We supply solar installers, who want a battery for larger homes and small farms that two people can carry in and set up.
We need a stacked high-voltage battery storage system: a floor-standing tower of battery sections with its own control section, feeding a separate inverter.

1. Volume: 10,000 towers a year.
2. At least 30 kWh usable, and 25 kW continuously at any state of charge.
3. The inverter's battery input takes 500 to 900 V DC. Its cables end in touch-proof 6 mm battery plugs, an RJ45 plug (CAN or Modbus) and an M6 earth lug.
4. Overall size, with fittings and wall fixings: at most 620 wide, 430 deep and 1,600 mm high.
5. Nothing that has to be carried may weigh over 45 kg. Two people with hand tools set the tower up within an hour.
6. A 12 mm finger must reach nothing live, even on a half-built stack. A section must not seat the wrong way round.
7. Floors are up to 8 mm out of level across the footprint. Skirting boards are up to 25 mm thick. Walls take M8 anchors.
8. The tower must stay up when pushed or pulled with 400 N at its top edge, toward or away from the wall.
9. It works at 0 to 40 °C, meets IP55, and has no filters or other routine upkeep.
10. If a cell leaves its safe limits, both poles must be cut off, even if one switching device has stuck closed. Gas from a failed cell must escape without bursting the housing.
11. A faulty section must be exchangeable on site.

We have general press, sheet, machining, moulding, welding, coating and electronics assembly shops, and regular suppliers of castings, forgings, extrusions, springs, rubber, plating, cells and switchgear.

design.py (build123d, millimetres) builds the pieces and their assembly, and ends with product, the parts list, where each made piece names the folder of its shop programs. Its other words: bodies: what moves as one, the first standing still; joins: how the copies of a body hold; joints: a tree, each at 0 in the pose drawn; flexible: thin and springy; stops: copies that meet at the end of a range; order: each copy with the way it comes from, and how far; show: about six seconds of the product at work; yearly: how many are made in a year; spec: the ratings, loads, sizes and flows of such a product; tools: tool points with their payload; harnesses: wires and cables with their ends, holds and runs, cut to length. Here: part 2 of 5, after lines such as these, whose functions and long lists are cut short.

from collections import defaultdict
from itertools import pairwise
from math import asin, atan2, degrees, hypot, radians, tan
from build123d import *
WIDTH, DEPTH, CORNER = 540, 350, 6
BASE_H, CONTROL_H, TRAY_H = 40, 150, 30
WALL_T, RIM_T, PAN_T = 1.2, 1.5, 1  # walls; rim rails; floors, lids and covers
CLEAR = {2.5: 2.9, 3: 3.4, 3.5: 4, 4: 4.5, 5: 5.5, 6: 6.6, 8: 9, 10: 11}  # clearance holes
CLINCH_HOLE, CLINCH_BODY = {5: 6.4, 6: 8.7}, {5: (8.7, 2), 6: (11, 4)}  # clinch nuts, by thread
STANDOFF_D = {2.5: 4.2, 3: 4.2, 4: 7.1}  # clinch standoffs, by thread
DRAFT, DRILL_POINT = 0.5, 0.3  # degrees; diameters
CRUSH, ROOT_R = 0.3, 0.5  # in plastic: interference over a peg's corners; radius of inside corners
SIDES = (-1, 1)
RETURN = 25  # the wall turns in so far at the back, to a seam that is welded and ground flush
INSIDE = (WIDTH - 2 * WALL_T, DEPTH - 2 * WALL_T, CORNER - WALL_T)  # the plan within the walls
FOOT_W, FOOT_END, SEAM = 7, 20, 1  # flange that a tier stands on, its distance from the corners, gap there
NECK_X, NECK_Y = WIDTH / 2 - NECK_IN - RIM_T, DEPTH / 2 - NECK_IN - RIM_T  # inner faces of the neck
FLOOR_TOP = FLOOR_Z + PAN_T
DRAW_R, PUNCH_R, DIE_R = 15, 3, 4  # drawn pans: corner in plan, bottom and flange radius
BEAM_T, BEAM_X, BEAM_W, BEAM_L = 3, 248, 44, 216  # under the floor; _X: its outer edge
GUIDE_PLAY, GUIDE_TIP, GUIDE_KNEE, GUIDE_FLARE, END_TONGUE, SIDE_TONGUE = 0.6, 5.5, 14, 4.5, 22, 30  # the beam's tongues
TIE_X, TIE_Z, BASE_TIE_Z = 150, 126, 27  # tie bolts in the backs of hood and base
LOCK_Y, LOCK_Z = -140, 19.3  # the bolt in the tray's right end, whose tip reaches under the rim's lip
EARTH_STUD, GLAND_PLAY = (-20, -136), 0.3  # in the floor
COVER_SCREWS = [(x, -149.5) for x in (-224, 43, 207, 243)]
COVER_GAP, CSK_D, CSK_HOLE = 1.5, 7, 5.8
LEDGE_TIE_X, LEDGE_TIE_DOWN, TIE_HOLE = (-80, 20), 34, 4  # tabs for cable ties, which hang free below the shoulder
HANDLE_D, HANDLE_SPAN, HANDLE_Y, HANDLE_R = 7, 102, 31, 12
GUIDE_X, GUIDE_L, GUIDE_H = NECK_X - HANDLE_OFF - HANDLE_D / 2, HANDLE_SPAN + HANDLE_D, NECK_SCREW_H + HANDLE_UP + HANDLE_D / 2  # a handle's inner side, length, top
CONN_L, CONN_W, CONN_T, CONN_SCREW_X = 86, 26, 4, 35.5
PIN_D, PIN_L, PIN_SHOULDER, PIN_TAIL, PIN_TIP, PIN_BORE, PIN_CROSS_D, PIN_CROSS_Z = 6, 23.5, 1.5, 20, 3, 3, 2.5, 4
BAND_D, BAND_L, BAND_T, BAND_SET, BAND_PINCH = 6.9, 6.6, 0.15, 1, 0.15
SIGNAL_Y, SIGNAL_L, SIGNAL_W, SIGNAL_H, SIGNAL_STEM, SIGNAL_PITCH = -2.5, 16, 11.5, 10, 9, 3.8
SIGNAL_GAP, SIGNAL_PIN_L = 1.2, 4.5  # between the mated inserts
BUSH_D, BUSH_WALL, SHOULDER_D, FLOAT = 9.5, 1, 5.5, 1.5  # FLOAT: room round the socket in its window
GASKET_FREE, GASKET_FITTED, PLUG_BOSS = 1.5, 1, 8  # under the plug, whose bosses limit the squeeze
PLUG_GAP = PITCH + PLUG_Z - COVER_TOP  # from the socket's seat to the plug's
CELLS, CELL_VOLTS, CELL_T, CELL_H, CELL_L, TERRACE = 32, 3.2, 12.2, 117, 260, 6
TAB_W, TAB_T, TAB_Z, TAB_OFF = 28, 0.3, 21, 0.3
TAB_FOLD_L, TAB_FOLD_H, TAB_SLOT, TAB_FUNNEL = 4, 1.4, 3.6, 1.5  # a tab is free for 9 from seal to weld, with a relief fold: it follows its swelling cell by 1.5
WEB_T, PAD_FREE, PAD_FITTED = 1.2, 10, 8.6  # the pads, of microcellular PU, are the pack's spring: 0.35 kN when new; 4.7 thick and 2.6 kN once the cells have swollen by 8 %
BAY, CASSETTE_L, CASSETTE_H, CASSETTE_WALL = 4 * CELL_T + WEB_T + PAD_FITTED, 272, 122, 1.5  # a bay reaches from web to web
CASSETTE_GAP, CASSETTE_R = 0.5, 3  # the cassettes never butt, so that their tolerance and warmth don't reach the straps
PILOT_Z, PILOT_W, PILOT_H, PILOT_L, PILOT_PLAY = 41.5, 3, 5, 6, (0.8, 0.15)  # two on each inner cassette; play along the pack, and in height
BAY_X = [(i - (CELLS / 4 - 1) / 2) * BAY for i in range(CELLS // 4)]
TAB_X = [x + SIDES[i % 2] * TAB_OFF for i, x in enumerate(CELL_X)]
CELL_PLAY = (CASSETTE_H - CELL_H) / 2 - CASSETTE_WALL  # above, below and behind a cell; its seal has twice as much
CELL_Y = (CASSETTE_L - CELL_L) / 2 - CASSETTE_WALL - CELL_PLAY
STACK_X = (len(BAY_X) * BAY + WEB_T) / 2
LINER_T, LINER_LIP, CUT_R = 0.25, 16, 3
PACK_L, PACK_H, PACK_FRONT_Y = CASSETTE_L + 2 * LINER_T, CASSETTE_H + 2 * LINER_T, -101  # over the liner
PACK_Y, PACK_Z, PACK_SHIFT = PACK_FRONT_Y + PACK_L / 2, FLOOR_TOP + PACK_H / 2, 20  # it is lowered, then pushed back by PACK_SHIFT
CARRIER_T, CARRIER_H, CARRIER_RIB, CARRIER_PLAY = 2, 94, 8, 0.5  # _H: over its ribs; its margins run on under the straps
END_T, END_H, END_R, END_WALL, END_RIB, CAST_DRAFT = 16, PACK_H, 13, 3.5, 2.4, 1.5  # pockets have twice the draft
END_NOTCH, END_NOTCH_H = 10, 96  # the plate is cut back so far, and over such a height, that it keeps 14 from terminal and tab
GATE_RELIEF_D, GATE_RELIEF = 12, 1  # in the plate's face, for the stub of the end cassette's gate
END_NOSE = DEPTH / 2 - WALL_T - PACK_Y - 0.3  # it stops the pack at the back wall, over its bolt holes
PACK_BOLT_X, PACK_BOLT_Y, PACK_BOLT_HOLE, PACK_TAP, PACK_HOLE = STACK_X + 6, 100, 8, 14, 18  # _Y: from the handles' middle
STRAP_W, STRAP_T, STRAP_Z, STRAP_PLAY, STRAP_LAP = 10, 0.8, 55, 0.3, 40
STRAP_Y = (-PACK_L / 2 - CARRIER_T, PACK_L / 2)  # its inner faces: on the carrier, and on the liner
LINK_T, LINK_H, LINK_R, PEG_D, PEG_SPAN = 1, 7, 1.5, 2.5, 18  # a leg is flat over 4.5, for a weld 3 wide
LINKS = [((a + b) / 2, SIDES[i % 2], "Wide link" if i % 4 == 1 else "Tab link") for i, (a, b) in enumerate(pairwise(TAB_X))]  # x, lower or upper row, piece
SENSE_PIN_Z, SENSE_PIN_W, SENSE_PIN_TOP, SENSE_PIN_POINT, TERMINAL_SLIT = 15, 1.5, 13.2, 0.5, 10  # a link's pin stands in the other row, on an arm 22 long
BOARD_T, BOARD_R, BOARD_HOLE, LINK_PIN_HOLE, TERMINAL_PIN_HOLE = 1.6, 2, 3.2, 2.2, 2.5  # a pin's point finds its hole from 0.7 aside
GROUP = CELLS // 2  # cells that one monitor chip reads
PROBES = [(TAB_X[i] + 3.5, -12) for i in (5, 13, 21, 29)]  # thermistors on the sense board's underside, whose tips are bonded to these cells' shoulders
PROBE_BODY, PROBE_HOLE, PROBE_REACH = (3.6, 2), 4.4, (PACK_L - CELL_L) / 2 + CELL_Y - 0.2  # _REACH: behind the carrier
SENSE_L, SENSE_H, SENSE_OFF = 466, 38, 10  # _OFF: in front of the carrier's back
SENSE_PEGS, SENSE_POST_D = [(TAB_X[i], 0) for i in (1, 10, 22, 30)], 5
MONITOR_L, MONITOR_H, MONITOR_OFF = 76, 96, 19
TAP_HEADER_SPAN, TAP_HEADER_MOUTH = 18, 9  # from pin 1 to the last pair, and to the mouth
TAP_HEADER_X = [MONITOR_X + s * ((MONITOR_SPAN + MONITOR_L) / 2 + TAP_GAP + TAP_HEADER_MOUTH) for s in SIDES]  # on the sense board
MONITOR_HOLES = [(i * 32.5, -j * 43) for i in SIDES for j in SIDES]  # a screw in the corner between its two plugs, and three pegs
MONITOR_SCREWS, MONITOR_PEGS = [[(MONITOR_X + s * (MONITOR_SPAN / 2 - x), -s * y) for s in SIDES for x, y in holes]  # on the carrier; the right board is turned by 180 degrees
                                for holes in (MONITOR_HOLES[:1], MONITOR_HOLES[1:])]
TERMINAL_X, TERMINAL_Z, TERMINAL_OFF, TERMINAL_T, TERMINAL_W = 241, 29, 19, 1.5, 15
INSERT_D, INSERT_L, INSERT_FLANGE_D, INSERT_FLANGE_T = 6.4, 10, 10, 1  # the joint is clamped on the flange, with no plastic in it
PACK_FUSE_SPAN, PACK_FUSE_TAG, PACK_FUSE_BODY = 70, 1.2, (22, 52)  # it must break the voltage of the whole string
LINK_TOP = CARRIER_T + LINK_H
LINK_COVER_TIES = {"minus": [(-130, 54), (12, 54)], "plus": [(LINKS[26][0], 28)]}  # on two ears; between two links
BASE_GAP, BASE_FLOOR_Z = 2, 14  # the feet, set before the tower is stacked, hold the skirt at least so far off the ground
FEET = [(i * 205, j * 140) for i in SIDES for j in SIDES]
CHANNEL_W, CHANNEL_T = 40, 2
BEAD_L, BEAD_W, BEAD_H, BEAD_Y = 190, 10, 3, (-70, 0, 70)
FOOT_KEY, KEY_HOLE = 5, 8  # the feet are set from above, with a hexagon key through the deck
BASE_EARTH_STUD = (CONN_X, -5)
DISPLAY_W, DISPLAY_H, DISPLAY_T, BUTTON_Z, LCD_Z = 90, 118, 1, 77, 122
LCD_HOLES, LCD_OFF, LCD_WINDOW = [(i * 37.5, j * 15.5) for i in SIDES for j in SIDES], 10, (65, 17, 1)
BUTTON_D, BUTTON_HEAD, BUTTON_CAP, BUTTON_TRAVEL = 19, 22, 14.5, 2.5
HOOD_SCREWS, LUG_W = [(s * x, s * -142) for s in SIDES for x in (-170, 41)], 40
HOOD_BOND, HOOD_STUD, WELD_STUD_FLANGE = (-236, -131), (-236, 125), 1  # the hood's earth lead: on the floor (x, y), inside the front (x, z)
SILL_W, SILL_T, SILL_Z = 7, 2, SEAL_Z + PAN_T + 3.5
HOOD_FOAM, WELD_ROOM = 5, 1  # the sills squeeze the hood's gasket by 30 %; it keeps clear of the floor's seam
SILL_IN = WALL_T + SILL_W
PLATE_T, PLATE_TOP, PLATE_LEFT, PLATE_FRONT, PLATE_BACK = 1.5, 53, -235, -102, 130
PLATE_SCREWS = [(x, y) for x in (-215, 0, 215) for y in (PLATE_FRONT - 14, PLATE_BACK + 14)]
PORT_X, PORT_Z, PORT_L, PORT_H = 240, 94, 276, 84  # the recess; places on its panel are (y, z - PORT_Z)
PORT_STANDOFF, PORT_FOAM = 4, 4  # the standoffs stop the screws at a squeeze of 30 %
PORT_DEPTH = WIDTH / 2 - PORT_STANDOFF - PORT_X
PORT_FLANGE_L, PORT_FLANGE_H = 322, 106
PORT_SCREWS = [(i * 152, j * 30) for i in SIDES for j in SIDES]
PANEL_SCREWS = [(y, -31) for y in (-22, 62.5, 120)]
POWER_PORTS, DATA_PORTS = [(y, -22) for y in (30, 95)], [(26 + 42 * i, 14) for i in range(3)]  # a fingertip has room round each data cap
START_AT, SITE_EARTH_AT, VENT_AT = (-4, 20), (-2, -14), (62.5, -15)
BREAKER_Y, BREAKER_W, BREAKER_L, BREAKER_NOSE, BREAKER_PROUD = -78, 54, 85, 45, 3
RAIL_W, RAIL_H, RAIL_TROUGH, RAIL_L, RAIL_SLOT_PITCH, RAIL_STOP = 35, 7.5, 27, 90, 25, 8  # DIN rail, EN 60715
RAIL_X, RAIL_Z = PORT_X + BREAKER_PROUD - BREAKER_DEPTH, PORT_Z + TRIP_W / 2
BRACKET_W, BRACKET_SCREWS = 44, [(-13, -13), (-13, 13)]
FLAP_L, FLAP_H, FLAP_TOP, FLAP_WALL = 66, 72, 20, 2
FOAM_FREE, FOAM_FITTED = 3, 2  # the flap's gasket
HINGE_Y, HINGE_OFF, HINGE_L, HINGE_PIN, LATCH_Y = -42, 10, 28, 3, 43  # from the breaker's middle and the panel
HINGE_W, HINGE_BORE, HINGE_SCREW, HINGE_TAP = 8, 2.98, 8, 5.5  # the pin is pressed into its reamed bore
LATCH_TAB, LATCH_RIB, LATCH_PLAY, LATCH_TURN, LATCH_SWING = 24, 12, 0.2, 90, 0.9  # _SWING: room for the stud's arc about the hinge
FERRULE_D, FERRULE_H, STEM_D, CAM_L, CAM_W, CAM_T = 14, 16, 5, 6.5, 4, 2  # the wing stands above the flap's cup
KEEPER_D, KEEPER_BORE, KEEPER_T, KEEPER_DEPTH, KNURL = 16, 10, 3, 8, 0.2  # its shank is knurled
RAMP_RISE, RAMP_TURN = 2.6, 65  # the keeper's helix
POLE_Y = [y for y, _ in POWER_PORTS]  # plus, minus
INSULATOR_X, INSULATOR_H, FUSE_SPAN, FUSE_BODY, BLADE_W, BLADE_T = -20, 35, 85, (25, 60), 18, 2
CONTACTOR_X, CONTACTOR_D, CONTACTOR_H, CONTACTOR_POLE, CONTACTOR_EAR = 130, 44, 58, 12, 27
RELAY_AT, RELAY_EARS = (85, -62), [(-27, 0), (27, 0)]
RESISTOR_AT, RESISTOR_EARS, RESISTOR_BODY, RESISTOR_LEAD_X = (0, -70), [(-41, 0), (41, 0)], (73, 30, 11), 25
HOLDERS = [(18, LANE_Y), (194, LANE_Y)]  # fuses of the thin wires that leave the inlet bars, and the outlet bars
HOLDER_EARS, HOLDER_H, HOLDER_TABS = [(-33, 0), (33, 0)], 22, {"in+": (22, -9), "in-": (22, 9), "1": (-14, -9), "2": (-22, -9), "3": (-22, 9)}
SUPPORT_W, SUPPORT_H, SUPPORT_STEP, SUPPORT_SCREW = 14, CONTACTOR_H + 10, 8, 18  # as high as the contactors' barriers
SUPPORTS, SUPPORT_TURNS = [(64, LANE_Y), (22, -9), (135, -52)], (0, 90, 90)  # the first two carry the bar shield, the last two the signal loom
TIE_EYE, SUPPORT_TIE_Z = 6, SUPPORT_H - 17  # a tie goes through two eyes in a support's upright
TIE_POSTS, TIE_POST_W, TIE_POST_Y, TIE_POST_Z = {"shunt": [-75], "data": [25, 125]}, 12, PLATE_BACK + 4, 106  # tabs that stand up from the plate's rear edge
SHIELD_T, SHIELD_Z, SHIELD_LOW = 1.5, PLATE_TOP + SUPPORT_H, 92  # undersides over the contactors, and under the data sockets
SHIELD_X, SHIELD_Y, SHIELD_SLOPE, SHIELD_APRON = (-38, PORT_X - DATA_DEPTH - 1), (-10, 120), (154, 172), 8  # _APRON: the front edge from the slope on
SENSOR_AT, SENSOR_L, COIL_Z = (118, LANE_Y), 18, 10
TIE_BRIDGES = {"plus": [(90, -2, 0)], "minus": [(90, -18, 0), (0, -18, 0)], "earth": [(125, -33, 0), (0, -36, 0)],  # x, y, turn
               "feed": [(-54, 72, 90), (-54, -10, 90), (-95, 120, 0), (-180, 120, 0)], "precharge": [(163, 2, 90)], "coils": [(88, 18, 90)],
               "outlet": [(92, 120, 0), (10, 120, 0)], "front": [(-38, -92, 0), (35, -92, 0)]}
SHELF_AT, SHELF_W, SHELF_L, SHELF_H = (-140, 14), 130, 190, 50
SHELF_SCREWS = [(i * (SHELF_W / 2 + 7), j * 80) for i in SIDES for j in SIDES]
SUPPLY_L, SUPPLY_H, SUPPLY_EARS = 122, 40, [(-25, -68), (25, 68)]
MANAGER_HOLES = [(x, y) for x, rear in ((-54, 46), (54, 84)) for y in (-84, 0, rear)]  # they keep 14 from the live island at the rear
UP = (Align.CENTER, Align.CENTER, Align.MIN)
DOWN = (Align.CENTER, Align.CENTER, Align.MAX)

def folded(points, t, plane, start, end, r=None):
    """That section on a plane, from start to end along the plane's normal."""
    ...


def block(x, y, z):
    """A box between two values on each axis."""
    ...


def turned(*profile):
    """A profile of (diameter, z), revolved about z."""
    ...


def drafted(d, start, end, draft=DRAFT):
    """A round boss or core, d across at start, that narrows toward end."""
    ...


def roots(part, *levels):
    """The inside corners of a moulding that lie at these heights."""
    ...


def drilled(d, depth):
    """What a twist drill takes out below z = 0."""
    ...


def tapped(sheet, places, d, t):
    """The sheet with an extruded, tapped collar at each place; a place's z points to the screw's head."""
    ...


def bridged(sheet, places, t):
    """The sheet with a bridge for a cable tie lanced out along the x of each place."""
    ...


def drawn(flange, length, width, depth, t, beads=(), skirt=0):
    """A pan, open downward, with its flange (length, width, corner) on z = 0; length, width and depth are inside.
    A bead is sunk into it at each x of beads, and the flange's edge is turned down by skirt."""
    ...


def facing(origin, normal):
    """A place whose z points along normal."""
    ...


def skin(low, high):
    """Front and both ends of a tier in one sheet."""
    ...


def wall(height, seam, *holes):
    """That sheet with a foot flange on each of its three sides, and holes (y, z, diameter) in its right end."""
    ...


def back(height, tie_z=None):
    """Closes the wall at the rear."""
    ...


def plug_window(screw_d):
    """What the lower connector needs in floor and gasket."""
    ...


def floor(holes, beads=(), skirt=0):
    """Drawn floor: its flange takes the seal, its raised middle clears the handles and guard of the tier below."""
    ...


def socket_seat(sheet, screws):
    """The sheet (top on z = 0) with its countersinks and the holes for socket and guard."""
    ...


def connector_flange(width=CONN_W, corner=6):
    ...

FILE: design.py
def make_contact_band():
    """Louvred spring band; its waist is drawn as it lies without the pin."""
    waist, wall_d = PIN_D - 2 * BAND_PINCH, 2 * BAND_T
    outside = [(BAND_D, 0), (BAND_D, -0.8), (waist + wall_d, -BAND_L / 2), (BAND_D, 0.8 - BAND_L), (BAND_D, -BAND_L)]
    with BuildPart() as band:
        add(turned(*outside, *[(d - wall_d, z) for d, z in outside[::-1]]))
        with Locations((0, 0, -BAND_L / 2)), PolarLocations(PIN_D / 2, 8):
            Box(2, 0.5, BAND_L - 2, mode=Mode.SUBTRACT)
    return band.part


def signal_insert(height, pins):
    """Twelve ways. Its head stands on z = 0; the stem snaps through a flange and takes a 2 x 6 wire housing."""
    with BuildPart() as insert:
        Box(SIGNAL_L + 2, SIGNAL_W + 2, height, align=UP)
        Box(SIGNAL_L, SIGNAL_W, SIGNAL_STEM, align=DOWN)
        with BuildSketch(Plane.XZ):  # barbs
            x = SIGNAL_L / 2
            Polygon((-x, -CONN_T - 2), (x, -CONN_T - 2), (x + 0.45, -CONN_T), (-x - 0.45, -CONN_T), align=None)
        extrude(amount=2, both=True)
        with Locations((0, 0, -SIGNAL_STEM)):
            Box(14.2, 5.4, 5, align=UP, mode=Mode.SUBTRACT)
        with BuildSketch(Plane.XY.offset(height)):
            with GridLocations(SIGNAL_PITCH, SIGNAL_PITCH, 4, 3):
                Circle(0.5 if pins else 0.8)
        extrude(amount=SIGNAL_PIN_L if pins else -SIGNAL_PIN_L - 0.5, mode=Mode.ADD if pins else Mode.SUBTRACT)
    return insert.part


def make_signal_socket():
    return signal_insert(SIGNAL_H - CONN_T, False)


def make_signal_plug():
    return signal_insert(PLUG_GAP - SIGNAL_H - SIGNAL_GAP, True)


def make_float_bush():
    """Six ribs centre the socket, and fold into the room between them when the plug draws it aside"""
    with BuildPart() as bush:
        with BuildSketch():
            Circle(SHOULDER_D / 2 + BUSH_WALL)
            with PolarLocations(BUSH_D / 2, 6):
                Rectangle(BUSH_D - SHOULDER_D, BUSH_WALL)
            Circle(BUSH_D / 2, mode=Mode.INTERSECT)
            Circle(SHOULDER_D / 2, mode=Mode.SUBTRACT)
        extrude(amount=CONN_T + 0.5)
    return bush.part


def make_float_screw():
    """Its shoulder seats on z = 0 and leaves the socket free to shift."""
    under = CONN_T + 0.1
    with BuildPart() as screw:
        add(turned((0, -5), (3.2, -5), (4, -4.5), (4, 0), (SHOULDER_D, 0), (SHOULDER_D, under), (12, under), (12, under + 1.5), (11, under + 2), (0, under + 2)))
        with Locations((0, 0, under + 2)):
            add(cross_recess(4), mode=Mode.SUBTRACT)
    return screw.part


def make_plug_gasket():
    with BuildPart() as gasket:
        with BuildSketch():
            add(connector_flange())
            offset(amount=1)
            add(plug_window(PLUG_BOSS + 2 * ROOT_R), mode=Mode.SUBTRACT)
        extrude(amount=GASKET_FREE)
    return gasket.part


# ================================================================ cell pack
def make_cell():
    """50 Ah pouch on its long edge, tabs toward -y, plus above. The die that trims the tabs gives each its relief fold."""
    front, tab_end = -CELL_L / 2 - TERRACE, -CELL_Y - PACK_L / 2 - LINK_TOP
    fold = front - 2 * TAB_T
    tab = [(0, front), (0, fold), (-TAB_FOLD_H, fold - TAB_FOLD_L / 2), (0, fold - TAB_FOLD_L), (0, tab_end)]
    with BuildPart() as cell:
        Box(CELL_T, CELL_L, CELL_H)
        chamfer(cell.edges().filter_by(Axis.X), 3)
        with Locations((TAB_OFF, 0, 0)):
            add(block((-0.5, 0.5), (front, 3 - CELL_L / 2), (-CELL_H / 2, CELL_H / 2)))  # sealed flange
            for s in SIDES:
                add(folded(tab, TAB_T, Plane.XY, s * TAB_Z - TAB_W / 2, s * TAB_Z + TAB_W / 2, 3 * TAB_T))
    return cell.part


def make_end_cassette():
    """A tray for two cells, with the middle of its web on x = 0. The tongues on its upper wall enter the notches of the cassette that it faces."""
    half, tongue = (BAY - CASSETTE_GAP) / 2, 2.5
    with BuildPart() as cassette:
        with BuildSketch(Plane.YZ):
            RectangleRounded(CASSETTE_L, CASSETTE_H, CASSETTE_R)
        extrude(amount=WEB_T / 2, both=True)
        extrude(cassette.faces().sort_by(Axis.X)[-1], amount=half - WEB_T / 2, taper=DRAFT)
        with BuildSketch(Plane.YZ.offset(half)):
            wall_t = CASSETTE_WALL - (half - WEB_T / 2) * tan(radians(DRAFT))
            RectangleRounded(CASSETTE_L - 2 * wall_t, CASSETTE_H - 2 * wall_t, CASSETTE_R - wall_t)
        extrude(amount=WEB_T / 2 - half, taper=DRAFT, mode=Mode.SUBTRACT)
        fillet(cassette.faces().filter_by(Plane.YZ).sort_by(Axis.X)[1].edges(), ROOT_R)
        with BuildSketch(Plane.XZ.offset(CASSETTE_L / 2)):  # gates for the tabs
            with Locations(*[(0, s * TAB_Z) for s in SIDES]):
                Polygon((4, -TAB_W / 2 - 2), (half, -TAB_W / 2 - 2.5), (half, TAB_W / 2 + 2.5), (4, TAB_W / 2 + 2), align=None)
        extrude(amount=-2 * CASSETTE_WALL, mode=Mode.SUBTRACT)
        for s, thick, play, mode in ((1, 1, 0, Mode.ADD), (-1, 3, 0.1, Mode.SUBTRACT)):
            with BuildSketch(Plane.YZ.offset(half)):
                with Locations((0, s * (CASSETTE_H - CASSETTE_WALL) / 2)), GridLocations(120, 0, 2, 1):
                    Rectangle(30 + 2 * play, thick)
            extrude(amount=s * tongue, taper=2, mode=mode)
    return cassette.part


def make_cassette():
    """Two such trays on one web. Its two pilots keep the carrier in line with the tabs, and take the shocks between them."""
    with BuildPart() as cassette:
        with Locations(Rot(0, 0, 0), Rot(0, 180, 0)):
            add(make_end_cassette())
        with BuildSketch(Plane.XZ.offset(CASSETTE_L / 2 - CASSETTE_WALL / 2)):
            with GridLocations(0, 2 * PILOT_Z, 1, 2):
                Rectangle(PILOT_W, PILOT_H)
        extrude(amount=(CASSETTE_WALL + PILOT_L) / 2)
        extrude(cassette.faces().group_by(Axis.Y)[0], amount=PILOT_L / 2, taper=18)
    return cassette.part


def make_swelling_pad():
    with BuildPart() as pad:
        with BuildSketch():
            RectangleRounded(CELL_L - 5, CELL_H - 5, CUT_R)
        extrude(amount=PAD_FREE / 2, both=True)
    return pad.part


def make_pack_liner():
    """Self-adhesive film, wrapped round the pressed stack. It closes the slits between the cassettes toward floor, straps and lid,
    and its two lips, under the carrier's margins, give the pouches 14 of creepage at the front."""
    y, z = (PACK_L - LINER_T) / 2, (PACK_H - LINER_T) / 2
    half = [(-y, PACK_H / 2 - LINER_LIP), (-y, z), (y, z)]
    return folded(half + [(a, -b) for a, b in half[::-1]], LINER_T, Plane.YZ, CARRIER_PLAY - STACK_X, STACK_X - CARRIER_PLAY, CASSETTE_R)


END_PORTS = [(PACK_BOLT_X - STACK_X, HANDLE_Y - PACK_Y + i * PACK_BOLT_Y, j * END_H / 2) for i in SIDES for j in SIDES]
END_LAND = (STRAP_Z - STRAP_W / 2 - 2, END_H / 2 - 2)  # middles of the walls beside a strap's land


def end_pockets(face_x, depth, edges_y, ribs_z):
    """Cores between the ribs of one face; the bosses of the four threads stay."""
    ribs_y = [edges_y[0], *[HANDLE_Y - PACK_Y + i * PACK_BOLT_Y / 2 for i in range(-2, 3)], edges_y[1]]
    with BuildPart() as cores:
        with BuildSketch(Plane.YZ.offset(face_x)) as pockets:
            for y0, y1 in pairwise(ribs_y):
                for z0, z1 in pairwise(sorted(ribs_z)):
                    with Locations(((y0 + y1) / 2, (z0 + z1) / 2)):
                        Rectangle(y1 - y0 - END_RIB, z1 - z0 - END_RIB)
            with Locations(*[at[1:] for at in END_PORTS]):
                Rectangle(12, END_H - 2 * END_LAND[0], mode=Mode.SUBTRACT)
            fillet(pockets.vertices(), 1.8)
        extrude(amount=depth, taper=2 * CAST_DRAFT)
        fillet(cores.edges().group_by(Axis.X)[0 if depth < 0 else -1], 0.8)
    return cores.part


def strap_bed(thickness):
    """An end plate in plan, where a strap goes round it."""
    with BuildSketch() as plan:
        with Locations((0, STRAP_Y[0])):
            Rectangle(thickness, STRAP_Y[1] - STRAP_Y[0], align=Align.MIN)
        fillet(plan.vertices().group_by(Axis.X)[-1], END_R)
    return plan.sketch


def end_plate_casting():
    """Ribbed die casting, used either way up; the face toward the cells lies on x = 0, and slides keep the two long edges square.
    The straps lie in grooves on two unbroken lands, which are cored from the cells' side."""
    front, rim = END_NOTCH - PACK_L / 2, END_WALL - END_RIB / 2
    with BuildPart() as plate:
        extrude(strap_bed(END_T), amount=END_H / 2, both=True)
        with BuildSketch(*[Plane.XY.offset(s * STRAP_Z) for s in SIDES]):
            Rectangle(2 * END_T, DEPTH)
            add(strap_bed(END_T - STRAP_T), mode=Mode.SUBTRACT)
        extrude(amount=STRAP_W / 2 + STRAP_PLAY, both=True, mode=Mode.SUBTRACT)
        for x, y, depth, mode in ((END_T, front, -END_T, Mode.SUBTRACT), (0, END_NOSE, END_T, Mode.ADD)):  # notch and nose
            with BuildSketch(Plane.YZ.offset(x)):
                with Locations((y, 0)):
                    Rectangle(2 * END_R, END_NOTCH_H + 2 * x * tan(radians(CAST_DRAFT)), align=(Align.MAX, Align.CENTER))
            extrude(amount=depth, taper=CAST_DRAFT, mode=mode)
        add(end_pockets(END_T, END_WALL - END_T, (front + rim, END_NOSE - rim), [i * (END_NOTCH_H / 2 - rim) / 2 for i in range(-2, 3)]), mode=Mode.SUBTRACT)
        for s in SIDES:
            add(end_pockets(0, END_T - STRAP_T - END_WALL, (STRAP_Y[0] + END_R / 2, STRAP_Y[1] - END_R / 2), [s * z for z in END_LAND]), mode=Mode.SUBTRACT)
        with Locations(facing((0, 0, 0), (1, 0, 0))):
            add(drafted(GATE_RELIEF_D, 0, GATE_RELIEF, 30), mode=Mode.SUBTRACT)
    return plate.part


def make_end_plate():
    """Tapped M6 in both long edges: below for the floor's bolts, above for the hoist's eyes. The chips leave through the pockets."""
    with BuildPart() as plate:
        add(end_plate_casting())
        with Locations(*[facing(at, (0, 0, at[2])) for at in END_PORTS]):
            add(drilled(5, PACK_HOLE), mode=Mode.SUBTRACT)
            Hole(6 / 2, PACK_TAP)
    return plate.part


def make_pack_strap():
    """Hard strip. It is wrapped round the stack while a press holds the end plates at their distance, and closed behind the cassettes by a laser-welded lap."""
    x, front, rear = STACK_X + END_T - STRAP_T / 2, STRAP_Y[0] - STRAP_T / 2, STRAP_Y[1] + STRAP_T / 2
    with BuildPart() as strap:
        for s, y in zip(SIDES, (rear + STRAP_T, rear)):
            add(folded([(0, front), (s * x, front), (s * x, y), (-s * STRAP_LAP / 2, y)], STRAP_T, Plane.XY, -STRAP_W / 2, STRAP_W / 2, END_R))
    return strap.part


# The carrier and what it bears are built on the liner's lips: x along the pack, y up, z forward.
TERMINAL_BOSSES = [(-TERMINAL_X, TERMINAL_Z, TERMINAL_OFF), (TERMINAL_X, TERMINAL_Z, TERMINAL_OFF),
                   (TERMINAL_X, TERMINAL_Z - PACK_FUSE_SPAN, TERMINAL_OFF + TERMINAL_T)]


def crush_peg(d, length, narrow=False):
    """A hexagon with a lead-in, whose corners are crushed in a hole d across. A narrow one is a diamond, which leaves its hole play along x."""
    r = (d + CRUSH) / 2
    with BuildPart() as peg:
        with BuildSketch():
            if narrow:
                Polygon((d / 3, 0), (0, r), (-d / 3, 0), (0, -r), align=None)
            else:
                RegularPolygon(r, 6)
        extrude(amount=length - 1)
        extrude(peg.faces().sort_by(Axis.Z)[-1], amount=1, taper=20)
    return peg.part


def make_link_carrier():
    """Glass-filled, so that it grows little more than the sense board. The straps hold it by its two margins, and its ends lie in the end plates' notches,
    each on a foot. Its slots open toward the cells as funnels, which gather a tab that stands 3 off."""
    half, end, rib_y = STACK_X - CARRIER_PLAY, STACK_X + END_T, CARRIER_H / 2 - 1
    slots, slot_h = [(x, s * TAB_Z) for x in TAB_X for s in SIDES], TAB_W + 3 * CELL_PLAY
    with BuildPart() as carrier:
        with BuildSketch():
            RectangleRounded(2 * half, 2 * STRAP_Z + STRAP_W, 2)
            RectangleRounded(2 * end, END_NOTCH_H - CARRIER_PLAY, 2)
        extrude(amount=CARRIER_T)
        with BuildSketch(Plane.XY.offset(CARRIER_T)):  # barriers toward the straps and the end plates' ears
            with GridLocations(0, 2 * rib_y, 1, 2):
                Rectangle(2 * end - 6, 2)
        extrude(amount=CARRIER_RIB - CARRIER_T, taper=DRAFT)
        fillet([edge for edge in roots(carrier.part, CARRIER_T) if edge.length > CARRIER_RIB], ROOT_R)
        with BuildSketch():
            with Locations(*slots):
                Rectangle(TAB_SLOT, slot_h)
            with Locations(*[(x - 1, y) for x, y in PROBES]):
                Rectangle(PROBE_HOLE + 2, PROBE_HOLE)
            with GridLocations(BAY, 2 * PILOT_Z, len(BAY_X) - 1, 2):
                Rectangle(PILOT_W + 2 * PILOT_PLAY[0], PILOT_H + 2 * PILOT_PLAY[1])
        extrude(amount=CARRIER_T, mode=Mode.SUBTRACT)
        with BuildSketch():
            with Locations(*slots):
                Rectangle(TAB_SLOT + 2 * TAB_FUNNEL, slot_h + 2 * TAB_FUNNEL)
        extrude(amount=TAB_FUNNEL, taper=45, mode=Mode.SUBTRACT)
        with BuildSketch():  # feet
            with GridLocations(2 * end - 4, 0, 2, 1):
                Rectangle(1.6, END_NOTCH_H - 6)
        extrude(amount=0.2 - END_NOTCH, taper=DRAFT)
        fillet(roots(carrier.part, 0), CARRIER_T / 2)
        for x, y, top in TERMINAL_BOSSES:
            with Locations((x, y)):
                add(drafted(2 * INSERT_D, CARRIER_T, top - INSERT_FLANGE_T))
                add(turned((0, top), (INSERT_D, top), (INSERT_D, top - INSERT_L - 1), (INSERT_D - 0.4, 3), (0, 3)), mode=Mode.SUBTRACT)
        with Locations(*[(x, row * TAB_Z, CARRIER_T) for x, row, _ in LINKS]), GridLocations(0, PEG_SPAN, 1, 2):
            add(crush_peg(PEG_D, 2 * LINK_T + 0.5))
        with Locations(*SENSE_PEGS):
            add(drafted(SENSE_POST_D, CARRIER_T, SENSE_OFF))
            add(drafted(SENSE_POST_D / 2, 0, SENSE_OFF - CARRIER_T), mode=Mode.SUBTRACT)
        for at in SENSE_PEGS:  # they lead the board onto its pins; only the one nearest the middle holds it lengthwise
            with Locations((*at, SENSE_OFF)):
                add(crush_peg(BOARD_HOLE, 3 * BOARD_T, narrow=at != SENSE_PEGS[1]))
        with Locations(*MONITOR_SCREWS, *MONITOR_PEGS):
            add(drafted(6.8, CARRIER_T, MONITOR_OFF))
            add(drafted(3.4, 0, MONITOR_OFF - 9), mode=Mode.SUBTRACT)
        with Locations(*MONITOR_SCREWS):
            Hole(2.3 / 2)
        with Locations(*MONITOR_PEGS):
            add(drafted(3.4, 0, MONITOR_OFF - CARRIER_T), mode=Mode.SUBTRACT)
            with Locations((0, 0, MONITOR_OFF)):
                add(crush_peg(BOARD_HOLE, 2 * BOARD_T))
    return carrier.part


def make_link(span):
    """A channel between two tabs, which ride up its round shoulders and are welded to the ends of its legs.
    Its pointed sense pin stands on a long arm, which gives as the board and the carrier grow."""
    x, pin = (span - TAB_T - LINK_T) / 2, -TAB_Z - SENSE_PIN_Z
    with BuildPart() as link:
        add(folded([(-x, LINK_H), (-x, LINK_T / 2), (x, LINK_T / 2), (x, LINK_H)], LINK_T, Plane.XZ, -TAB_W / 2, TAB_W / 2, LINK_R))
        add(folded([(-TAB_W / 2, LINK_T / 2), (pin, LINK_T / 2), (pin, SENSE_PIN_TOP - CARRIER_T)], LINK_T, Plane.YZ, -SENSE_PIN_W / 2, SENSE_PIN_W / 2))
        chamfer(link.edges().group_by(Axis.Z)[-1].filter_by(Axis.Y), SENSE_PIN_POINT)
        with GridLocations(0, PEG_SPAN, 1, 2):
            Hole(PEG_D / 2)
    return link.part


def make_plus_terminal():
    """The last tab is welded to its leg; a slit there frees the arm of its sense pin."""
    x, top, pad = TAB_X[-1] + TAB_T / 2, LINK_TOP, TERMINAL_OFF + TERMINAL_T / 2
    edge, pin, arm = TAB_Z - TAB_W / 2, SENSE_PIN_W / 2, CARRIER_T + SENSE_PIN_W
    with BuildPart() as bar:
        with BuildSketch(Plane.YZ.offset(x)) as leg:
            Polygon((-pin, CARRIER_T), (edge + TAB_W, CARRIER_T), (edge + TAB_W, top), (edge, top), (edge, arm), (pin, arm), (pin, SENSE_PIN_TOP), (-pin, SENSE_PIN_TOP), align=None)
            chamfer(leg.vertices().group_by(Axis.Y)[-1], SENSE_PIN_POINT)
            with Locations((edge, arm)):
                Rectangle(TERMINAL_SLIT, TERMINAL_T, align=Align.MIN, mode=Mode.SUBTRACT)
        extrude(amount=TERMINAL_T)
        add(folded([(x + TERMINAL_T / 2, top), (x + TERMINAL_T / 2, pad), (TERMINAL_X + TERMINAL_W / 2, pad)], TERMINAL_T, Plane.XZ,
                   -TERMINAL_Z - TERMINAL_W / 2, -TERMINAL_Z + TERMINAL_W / 2))
        with Locations((TERMINAL_X, TERMINAL_Z)):
            Hole(CLEAR[5] / 2)
    return bar.part


def make_minus_terminal():
    with BuildPart() as bar:
        mirror(make_plus_terminal(), about=Plane.YZ)
    return bar.part


def board(length, width, holes):
    with BuildPart() as bare:
        with BuildSketch():
            RectangleRounded(length, width, BOARD_R)
            for places, d in holes:
                with Locations(*places):
                    Circle(d / 2, mode=Mode.SUBTRACT)
        extrude(amount=BOARD_T)
    return bare.part


LINK_PINS = [(x, -row * SENSE_PIN_Z) for x, row, _ in LINKS]
TERMINAL_PINS = [(s * (TAB_X[-1] + (TAB_T + TERMINAL_T) / 2), 0) for s in SIDES]


def make_link_cover():
    """Lies on the links, under the sense board, and keeps fingers and leads off them; two leads are tied through it."""
    edge = CARRIER_H / 2
    with BuildPart() as cover:
        with BuildSketch() as blank:
            Rectangle(SENSE_L, CARRIER_H)
            with Locations(*LINK_COVER_TIES["minus"]):
                Rectangle(30, 20)
            with Locations(*[(s * SENSE_L / 2, edge) for s in SIDES]):  # terminals
                Rectangle(SENSE_L - 2 * TAB_X[-1] + 2, 2 * (edge + 4), mode=Mode.SUBTRACT)
            with Locations(*MONITOR_SCREWS, *MONITOR_PEGS):  # the monitor boards' bosses
                Rectangle(9, 9, mode=Mode.SUBTRACT)
            fillet(blank.vertices(), 2)
            with Locations(*LINK_PINS):
                Circle(TIE_HOLE / 2, mode=Mode.SUBTRACT)
            with Locations(*SENSE_PEGS):
                Circle(SENSE_POST_D / 2 + 0.5, mode=Mode.SUBTRACT)
            with Locations(*[(x - s, 0) for x, s in zip(TAP_HEADER_X, SIDES)]):
                RectangleRounded(6, TAP_HEADER_SPAN + 4, 2, mode=Mode.SUBTRACT)
            with Locations(*PROBES):
                Circle(PROBE_HOLE / 2, mode=Mode.SUBTRACT)
            with Locations(*LINK_COVER_TIES["minus"], *LINK_COVER_TIES["plus"]), GridLocations(0, 10, 1, 2):
                Circle(TIE_HOLE / 2, mode=Mode.SUBTRACT)
        extrude(amount=SENSE_OFF - LINK_TOP)
    return cover.part


def group_nets(number):
    """The twenty ways from the sense board to the monitor board of the lower (0) or upper (1) cells."""
    return [f"CELL{GROUP * number + i}" for i in range(GROUP + 1)] + [f"{'AB'[number]}_{name}" for name in ("NTC1", "NTC2", "GND")]


def make_sense_board():
    return board(SENSE_L, SENSE_H, [(LINK_PINS, LINK_PIN_HOLE), (TERMINAL_PINS, TERMINAL_PIN_HOLE), (SENSE_PEGS, BOARD_HOLE)])


def make_monitor_board():
    return board(MONITOR_L, MONITOR_H, [(MONITOR_HOLES, BOARD_HOLE)])


def bolted_fuse(span, blade_w, blade_t, hole, body):
    """A cartridge (diameter, length) with end caps, on two blades that lie along x on z = 0."""
    d, end, cap = body[0], body[1] / 2, 0.35 * body[1]
    with BuildPart() as fuse:
        Box(span + blade_w, blade_w, blade_t, align=UP)
        with GridLocations(span, 0, 2, 1):
            Hole(hole / 2)
        with Locations(Pos(0, 0, blade_t / 2) * Rot(0, 90, 0)):
            add(turned((0, -end), (d, -end), (d, -cap), (d - 1, -cap), (d - 1, cap), (d, cap), (d, end), (0, end)))
    return fuse.part


def make_module_fuse():
    return bolted_fuse(PACK_FUSE_SPAN, TERMINAL_W, PACK_FUSE_TAG, CLEAR[5], PACK_FUSE_BODY)


# ================================================================ base
def make_base_wall():
    return wall(BASE_H - BASE_GAP - RIM_T, 0)


def make_base_back():
    return back(BASE_H - BASE_GAP - RIM_T, BASE_TIE_Z - BASE_GAP)


def make_base_floor():
    """Flat, with three beads pressed downward"""
    with BuildPart() as sheet:
        with BuildSketch():
            RectangleRounded(*INSIDE)
            with Locations(*FEET):
                Circle(CLEAR[10] / 2, mode=Mode.SUBTRACT)
        extrude(amount=PAN_T)
        for z, mode in ((0, Mode.ADD), (PAN_T, Mode.SUBTRACT)):
            with BuildSketch(Plane.XY.offset(z)):
                with Locations(*[(0, y) for y in BEAD_Y]):
                    SlotOverall(BEAD_L + 2 * BEAD_H, BEAD_W + 2 * BEAD_H)
            extrude(amount=-BEAD_H, taper=45, mode=mode)
    return sheet.part


def make_foot_channel():
    """Runs from wall to wall under the shoulder and brings the tower's weight to two feet"""
    x, top, half = (CHANNEL_W - CHANNEL_T) / 2, BASE_H - RIM_T - BASE_FLOOR_Z - PAN_T, DEPTH / 2 - WALL_T
    with BuildPart() as channel:
        add(folded([(-x, top), (-x, CHANNEL_T / 2), (x, CHANNEL_T / 2), (x, top)], CHANNEL_T, Plane.XZ, -half, half))
        with Locations(*[(0, y) for _, y in FEET[:2]]):
            Hole(CLEAR[10] / 2)
    return channel.part


DECK_SCREWS = [(s * x, s * y) for s in SIDES for x, y in COVER_SCREWS]


def make_base_deck():
    with BuildPart() as deck:
        with BuildSketch():
            RectangleRounded(2 * (NECK_X - COVER_GAP), 2 * (NECK_Y - COVER_GAP), 2)
            with Locations(BASE_EARTH_STUD):
                Circle(5 / 2, mode=Mode.SUBTRACT)
            with Locations(*FEET):
                Circle(KEY_HOLE / 2, mode=Mode.SUBTRACT)
            with Locations(*[(s * BEAM_X, HANDLE_Y) for s in SIDES]):  # for the guides, and the tongues that slide over them
                RectangleRounded(2 * END_TONGUE + 8, GUIDE_L + 2 * BEAM_T + 8, 2, mode=Mode.SUBTRACT)
        extrude(amount=-PAN_T)
    return socket_seat(deck.part, DECK_SCREWS)


def make_base_guide():
    """Stands for a handle, and guides and keys the first module; its foot is spot welded under the shoulder, whose top lies on z = 0"""
    x, z = GUIDE_X + BEAM_T / 2, -RIM_T - BEAM_T / 2
    with BuildPart() as guide:
        add(folded([(WIDTH / 2 - 2 * WALL_T, z), (x, z), (x, GUIDE_H)], BEAM_T, Plane.XZ, -GUIDE_L / 2, GUIDE_L / 2))
        fillet(guide.edges().filter_by(Axis.X).group_by(Axis.Z)[-1], HANDLE_R + HANDLE_D / 2)
    return guide.part


def make_levelling_foot():
    with BuildPart() as foot:
        add(turned((0, -BASE_FLOOR_Z), (30, -BASE_FLOOR_Z), (30, 5 - BASE_FLOOR_Z), (20, -7), (10, -7), (10, 29), (8, 30), (0, 30)))
        with BuildSketch():
            RegularPolygon(17 / 2, 6, major_radius=False)
        extrude(amount=-7)
        with BuildSketch(Plane.XY.offset(30)):
            RegularPolygon(FOOT_KEY / 2, 6, major_radius=False)
        extrude(amount=-FOOT_KEY, mode=Mode.SUBTRACT)
    return foot.part


# ================================================================ control unit: housing
HOOD_H = CONTROL_H - TRAY_H - WALL_T


def make_tray_wall():
    return wall(TRAY_H, SEAM, (LOCK_Y, LOCK_Z, CLINCH_HOLE[5]))


def make_tray_back():
    return back(TRAY_H)


def make_tray_floor():
    return floor([(HOOD_BOND, 5), *[(at, CLEAR[4]) for at in HOOD_SCREWS + PLATE_SCREWS]])


def make_hood_wall():
    with BuildPart() as hood:
        add(skin(0, HOOD_H))
        with BuildSketch(Plane.YZ.offset(WIDTH / 2)):  # the port recess
            with Locations((0, PORT_Z - TRAY_H)):
                RectangleRounded(PORT_L, PORT_H, DRAW_R)
        extrude(amount=-WALL_T, mode=Mode.SUBTRACT)
        with Locations(*[facing((WIDTH / 2, y, PORT_Z - TRAY_H + z), (1, 0, 0)) for y, z in PORT_SCREWS]):
            CounterSinkHole(CSK_HOLE / 2, CSK_D / 2, WALL_T, 90)
        with BuildSketch(Plane.YZ.offset(-WIDTH / 2)):  # under the display panel
            with Locations((0, BUTTON_Z - TRAY_H)):
                Circle(BUTTON_D / 2 + 0.1)
            with Locations((0, LCD_Z - TRAY_H)):
                RectangleRounded(*LCD_WINDOW)
                with Locations(*LCD_HOLES):
                    Circle(STANDOFF_D[2.5] / 2)
        extrude(amount=WALL_T, mode=Mode.SUBTRACT)
    return hood.part


def make_hood_back():
    with BuildPart() as sheet:
        with BuildSketch(Plane.XZ.offset(-DEPTH / 2)):
            Rectangle(WIDTH - 2 * RETURN, HOOD_H, align=(Align.CENTER, Align.MIN))
            with Locations(*[(s * TIE_X, TIE_Z - TRAY_H) for s in SIDES]):
                Circle(CLINCH_HOLE[5] / 2, mode=Mode.SUBTRACT)
        extrude(amount=WALL_T)
    return sheet.part


def make_hood_top():
    with BuildPart() as top:
        with BuildSketch():
            RectangleRounded(WIDTH, DEPTH, CORNER)
        extrude(amount=WALL_T)
        fillet(top.edges().group_by(Axis.Z)[-1], WALL_T / 3)  # sanded round with its seam
    return top.part


def make_hood_sill():
    """Welded inside the hood's lower edge; with the end sills it makes an unbroken face for the gasket"""
    with BuildPart() as sill:
        with BuildSketch():
            RectangleRounded(*INSIDE, align=(Align.CENTER, Align.MIN))
            Rectangle(WIDTH, 2 * SILL_W, mode=Mode.INTERSECT)
        extrude(amount=SILL_T)
    return sill.part


def make_hood_end_sill():
    with BuildPart() as sill:
        with BuildSketch():
            Rectangle(SILL_W, DEPTH - 2 * SILL_IN, align=(Align.MIN, Align.CENTER))
        extrude(amount=SILL_T)
    return sill.part


def make_hood_lug():
    """Welded inside the hood; it lands on the floor and so limits the gasket's squeeze. The screw is at the origin"""
    y = abs(HOOD_SCREWS[0][1]) - DEPTH / 2 + WALL_T + SILL_T / 2
    sheet = folded([(y, 25), (y, SILL_T / 2), (8, SILL_T / 2)], SILL_T, Plane.YZ, -LUG_W / 2, LUG_W / 2)
    return tapped(sheet, [facing((0, 0, 0), (0, 0, -1))], 4, SILL_T)


def foam_frame(outside, inside, t, standoffs=()):
    """Drawn at its free thickness"""
    with BuildPart() as gasket:
        with BuildSketch():
            RectangleRounded(*outside)
            RectangleRounded(*inside, mode=Mode.SUBTRACT)
            for at in standoffs:
                with Locations(at):
                    Circle(STANDOFF_D[4] / 2 + 0.2, mode=Mode.SUBTRACT)
        extrude(amount=t)
    return gasket.part

def make_hood_gasket():
    edge = WALL_T + WELD_ROOM
    return foam_frame((WIDTH - 2 * edge, DEPTH - 2 * edge, CORNER - edge), (WIDTH - 2 * SILL_IN, DEPTH - 2 * SILL_IN, 0.5), HOOD_FOAM)


def make_port_gasket():
    return foam_frame((PORT_FLANGE_L, PORT_FLANGE_H, 5), (PORT_L + 2 * DIE_R, PORT_H + 2 * DIE_R, DRAW_R + DIE_R), PORT_FOAM, PORT_SCREWS)


def make_flap_gasket():
    return foam_frame((FLAP_L, FLAP_H, 5), (FLAP_L - 14, FLAP_H - 14, 2), FOAM_FREE)


def make_display_panel():
    """Smoked pane, bonded over the display's window."""
    with BuildPart() as pane:
        with BuildSketch():
            RectangleRounded(DISPLAY_W, DISPLAY_H, 3)
            with Locations((0, BUTTON_Z - (CONTROL_H + TRAY_H) / 2)):
                Circle(BUTTON_HEAD / 2 + 0.25, mode=Mode.SUBTRACT)
        extrude(amount=DISPLAY_T)
    return pane.part


def make_port_panel():
    holes = [(POWER_PORTS + DATA_PORTS, 20 + GLAND_PLAY), ([VENT_AT], 12 + GLAND_PLAY),  # gland holes M20 and M12
             ([START_AT], BUTTON_D + 0.2), ([SITE_EARTH_AT], CLEAR[6]), (PANEL_SCREWS, CLEAR[4]), (PORT_SCREWS, STANDOFF_D[4]),
             ([(BREAKER_Y + LATCH_Y, 0)], KEEPER_D),
             ([(BREAKER_Y + HINGE_Y, s * HINGE_SCREW) for s in SIDES], CLEAR[3])]
    with BuildPart() as panel:
        with Locations(facing((0, 0, PORT_DEPTH), (0, 0, -1))):
            add(drawn((PORT_FLANGE_L, PORT_FLANGE_H, 5), PORT_L, PORT_H, PORT_DEPTH, WALL_T))
        with BuildSketch():
            with Locations((BREAKER_Y, 0)):
                Rectangle(BREAKER_NOSE + 1, BREAKER_W + 1)
            for places, d in holes:
                with Locations(*places):
                    Circle(d / 2)
        extrude(amount=2 * PORT_DEPTH, both=True, mode=Mode.SUBTRACT)
    return panel.part


def flap_arms():
    end, top = HINGE_Y - HINGE_W / 2, HINGE_OFF + HINGE_W / 2
    with BuildPart() as arms:
        with BuildSketch(Plane.XY.offset(FOAM_FITTED)):
            with Locations(*[(end, s * (HINGE_L / 2 + 2.1)) for s in SIDES]):
                Rectangle(6 - FLAP_L / 2 - end, 4, align=(Align.MIN, Align.CENTER))
        extrude(amount=top - FOAM_FITTED, taper=2 * DRAFT)
        fillet(arms.edges().group_by(Axis.Z)[-1].group_by(Axis.X)[0], HINGE_W / 2)
        with Locations(facing((HINGE_Y, 0, HINGE_OFF), (0, 1, 0))):
            Hole(HINGE_PIN / 2 + 0.1)
    return arms.part


def flap_ribs():
    rim, start, end = FOAM_FITTED + FLAP_WALL, FLAP_L / 2 - 6, LATCH_Y + LATCH_TAB / 3
    with BuildPart() as ribs:
        with BuildSketch(Plane.XY.offset(rim)):
            with Locations(*[(start, s * (LATCH_TAB / 2 - FLAP_WALL)) for s in SIDES]):
                Rectangle(end - start, 0.8 * FLAP_WALL, align=(Align.MIN, Align.CENTER))
        extrude(amount=LATCH_RIB, taper=DRAFT)
        split(bisect_by=Plane((end, 0, rim + 1), z_dir=(LATCH_RIB - 1, 0, end - start)), keep=Keep.BOTTOM)
    return ribs.part


def make_breaker_flap():
    """Clear cup over the toggle, about the breaker's middle: two hinge arms, and a tab for the latch, which two ribs tie to the cup."""
    rim = FOAM_FITTED + FLAP_WALL
    with BuildPart() as flap:
        with BuildSketch(Plane.XY.offset(FOAM_FITTED)):
            RectangleRounded(FLAP_L, FLAP_H, 5)
            RectangleRounded(LATCH_Y + LATCH_TAB / 2, LATCH_TAB, 4, align=(Align.MIN, Align.CENTER))
        extrude(amount=FLAP_WALL)
        with BuildSketch(Plane.XY.offset(rim)):
            RectangleRounded(FLAP_L - 8, FLAP_H - 8, 5)
        extrude(amount=FLAP_TOP - rim, taper=2)
        fillet(flap.edges().group_by(Axis.Z)[-1], 1.5 * FLAP_WALL)
        fillet(roots(flap.part, rim), FLAP_WALL / 2)
        add(flap_arms())
        add(flap_ribs())
        with BuildSketch(Plane.XY.offset(FOAM_FITTED)):
            RectangleRounded(FLAP_L - 8 - 2 * FLAP_WALL, FLAP_H - 8 - 2 * FLAP_WALL, 3)
        extrude(amount=FLAP_TOP - rim, taper=2, mode=Mode.SUBTRACT)
        fillet(roots(flap.part, FLAP_TOP - FLAP_WALL), FLAP_WALL / 2)
        with Locations((LATCH_Y, 0)):
            Hole((FERRULE_D + LATCH_PLAY) / 2)
    return flap.part


def make_hinge_block():
    with BuildPart() as hinge:
        with BuildSketch(Plane.XZ):
            Rectangle(HINGE_W, HINGE_OFF, align=(Align.CENTER, Align.MIN))
            with Locations((0, HINGE_OFF)):
                Circle(HINGE_W / 2)
                Circle(HINGE_BORE / 2, mode=Mode.SUBTRACT)
        extrude(amount=HINGE_L / 2, both=True)
        with Locations(*[facing((0, s * HINGE_SCREW, 0), (0, 0, -1)) for s in SIDES]):
            add(drilled(2.5, HINGE_TAP + 1.5), mode=Mode.SUBTRACT)
            Hole(3 / 2, HINGE_TAP)
    return hinge.part


def make_latch_ferrule():
    """Retainer of the quarter-turn stud, flared under the flap's tab, whose top lies on z = 0."""
    bore, skirt, flared, end = STEM_D + LATCH_PLAY, FERRULE_D - 1, FERRULE_D + 1.6, -FLAP_WALL - 0.5
    return turned((bore, 0), (skirt, 0), (skirt, -FLAP_WALL), (FERRULE_D, end), (flared, end), (flared, -FLAP_WALL), (FERRULE_D, -FLAP_WALL),
                  (FERRULE_D, 0), (FERRULE_D + 3, 0), (FERRULE_D + 3, 1.5), (FERRULE_D - 2, FERRULE_H), (bore, FERRULE_H))


def make_latch_stud():
    under = -FLAP_WALL - FOAM_FITTED - KEEPER_T
    tip, head = under - CAM_T, FERRULE_D - 2
    with BuildPart() as stud:
        add(block((0, CAM_L), (-CAM_W / 2, CAM_W / 2), (tip, under)))  # the cam, bevelled where it meets the keeper's ramp
        chamfer(stud.edges().group_by(Axis.Z)[-1].filter_by(Axis.X), 1.3)
        add(turned((0, tip), (STEM_D, tip), (STEM_D, FERRULE_H), (head, FERRULE_H), (head, FERRULE_H + 2), (0, FERRULE_H + 2)))
        with BuildSketch(Plane.XZ):  # wing
            with Locations((0, FERRULE_H + 5)):
                RectangleRounded(18, 8, 3)
        extrude(amount=1.2, both=True)
    return stud.part


def keeper_room():
    """Where the cam turns: it enters by a slot along y, climbs a helical ramp, and stops along x."""
    r, slot, bottom = FERRULE_D / 2 + LATCH_PLAY, CAM_W / 2 + LATCH_SWING, WALL_T - KEEPER_DEPTH
    x, y = (-slot, KEEPER_D), (-CAM_W / 2 - LATCH_PLAY, KEEPER_D)
    with BuildSketch(Plane.XY.offset(-KEEPER_T)) as foot:
        with Locations((STEM_D / 2, 0)):
            Rectangle(r, KEEPER_D, align=(Align.MIN, Align.MIN))
    with BuildPart() as room:
        add(Solid.extrude_linear_with_rotation(foot.sketch.face(), (0, 0, -KEEPER_T), (0, 0, RAMP_RISE), RAMP_TURN))
        add(block(x, y, (bottom, 0)), mode=Mode.INTERSECT)
        add(block(x, y, (bottom, -KEEPER_T)))
        add(block((-slot, slot), y, (bottom, 0)))
        Cylinder(r, KEEPER_DEPTH, align=DOWN, mode=Mode.INTERSECT)
        Cylinder(KEEPER_BORE / 2, -bottom, align=DOWN)
    return room.part


def make_latch_keeper():
    """Closed cup, flush with the panel's outer face. Its ramp draws the flap onto the gasket, whose push then holds the cam on a level land."""
    with BuildPart() as keeper:
        add(turned((0, 0), (KEEPER_D + KNURL, 0), (KEEPER_D + KNURL, -WALL_T), (KEEPER_D + 2, -WALL_T), (KEEPER_D + 2, -KEEPER_DEPTH), (0, -KEEPER_DEPTH)))
        add(keeper_room(), mode=Mode.SUBTRACT)
    return keeper.part


# ================================================================ control unit: inside
def spread(at, offsets):
    return [(at[0] + x, at[1] + y) for x, y in offsets]


BRACKET_AT = (RAIL_X - RAIL_H, BREAKER_Y)
INSULATORS = [(x, y) for y in POLE_Y for x in (INSULATOR_X, INSULATOR_X + FUSE_SPAN)]
CONTACTOR_SCREWS = [(CONTACTOR_X, y + s * CONTACTOR_EAR) for y in POLE_Y for s in SIDES]
UNIT_SCREWS = CONTACTOR_SCREWS + spread(RELAY_AT, RELAY_EARS) + spread(SHELF_AT, SUPPLY_EARS) + [ear for at in HOLDERS for ear in spread(at, HOLDER_EARS)]


def make_mounting_plate():
    """Top on z = 0; six joggled feet stand on the floor, three tabs carry the port panel, and three posts take cable ties."""
    z, low, tab = -PLATE_T / 2, FLOOR_TOP - PLATE_TOP + PLATE_T / 2, PORT_X - WALL_T - PLATE_T / 2
    with BuildPart() as plate:
        add(block((PLATE_LEFT, tab - 4), (PLATE_FRONT, PLATE_BACK), (0, -PLATE_T)))
        for x, y in PLATE_SCREWS:
            edge, s = (PLATE_BACK, 1) if y > 0 else (PLATE_FRONT, -1)
            add(folded([(edge, z), (edge + 4 * s, z), (edge + 4 * s, low), (y + 7 * s, low)], PLATE_T, Plane.YZ, x - 12, x + 12))
        for y, height in PANEL_SCREWS:
            add(folded([(tab - 4, z), (tab, z), (tab, PORT_Z + height - PLATE_TOP + 6)], PLATE_T, Plane.XZ, -y - 8, -y + 8))
        for x in sum(TIE_POSTS.values(), []):
            eye = TIE_POST_Z - PLATE_TOP - TIE_EYE
            add(folded([(PLATE_BACK, z), (TIE_POST_Y, z), (TIE_POST_Y, eye + 1.5 * TIE_EYE)], PLATE_T, Plane.YZ, x - TIE_POST_W / 2, x + TIE_POST_W / 2))
            with Locations(facing((x, TIE_POST_Y, eye), (0, 1, 0))):
                Hole(TIE_EYE / 2)
        with Locations(*INSULATORS):
            Hole(CLINCH_HOLE[6] / 2)
    m4 = UNIT_SCREWS + spread(SHELF_AT, SHELF_SCREWS) + spread(BRACKET_AT, BRACKET_SCREWS) + [SENSOR_AT, *SUPPORTS]
    m4 += [facing((x, y, FLOOR_TOP - PLATE_TOP), (0, 0, -1)) for x, y in PLATE_SCREWS]
    m4 += [facing((PORT_X - WALL_T, y, PORT_Z + height - PLATE_TOP), (1, 0, 0)) for y, height in PANEL_SCREWS]
    sheet = bridged(plate.part, [Pos(x, y) * Rot(0, 0, turn) for places in TIE_BRIDGES.values() for x, y, turn in places], PLATE_T)
    return tapped(tapped(sheet, spread(RESISTOR_AT, RESISTOR_EARS), 3, PLATE_T), m4, 4, PLATE_T)


def make_partition():
    """Bridges the auxiliary converter and keeps the management board from the power circuit."""
    x, foot = (SHELF_W - PAN_T) / 2, SHELF_W / 2 + 13
    half = [(foot, PAN_T / 2), (x, PAN_T / 2), (x, SHELF_H - PAN_T / 2)]
    with BuildPart() as shelf:
        add(folded(half + [(-a, b) for a, b in half[::-1]], PAN_T, Plane.XZ, -SHELF_L / 2, SHELF_L / 2))
        with Locations(*SHELF_SCREWS):
            Hole(CLEAR[4] / 2)
        with Locations(*MANAGER_HOLES):
            Hole(STANDOFF_D[3] / 2)
    return shelf.part


def make_cable_support():
    """Carries the bar shield or the signal loom; its lower screw is at the origin."""
    low, high = PLATE_T / 2, SUPPORT_H - PLATE_T / 2
    with BuildPart() as support:
        add(folded([(-6, low), (SUPPORT_STEP, low), (SUPPORT_STEP, high), (SUPPORT_SCREW + 7, high)], PLATE_T, Plane.XZ, -SUPPORT_W / 2, SUPPORT_W / 2))
        Hole(CLEAR[4] / 2)
        with Locations(*[facing((SUPPORT_STEP, 0, SUPPORT_TIE_Z + s * TIE_EYE), (1, 0, 0)) for s in SIDES]):
            Hole(TIE_EYE / 2)
    return tapped(support.part, [(SUPPORT_SCREW, 0, SUPPORT_H)], 4, PLATE_T)


SHIELD_LINE = [(x, z + SHIELD_T / 2) for x, z in zip(sorted(SHIELD_X + SHIELD_SLOPE), (SHIELD_Z, SHIELD_Z, SHIELD_LOW, SHIELD_LOW))]
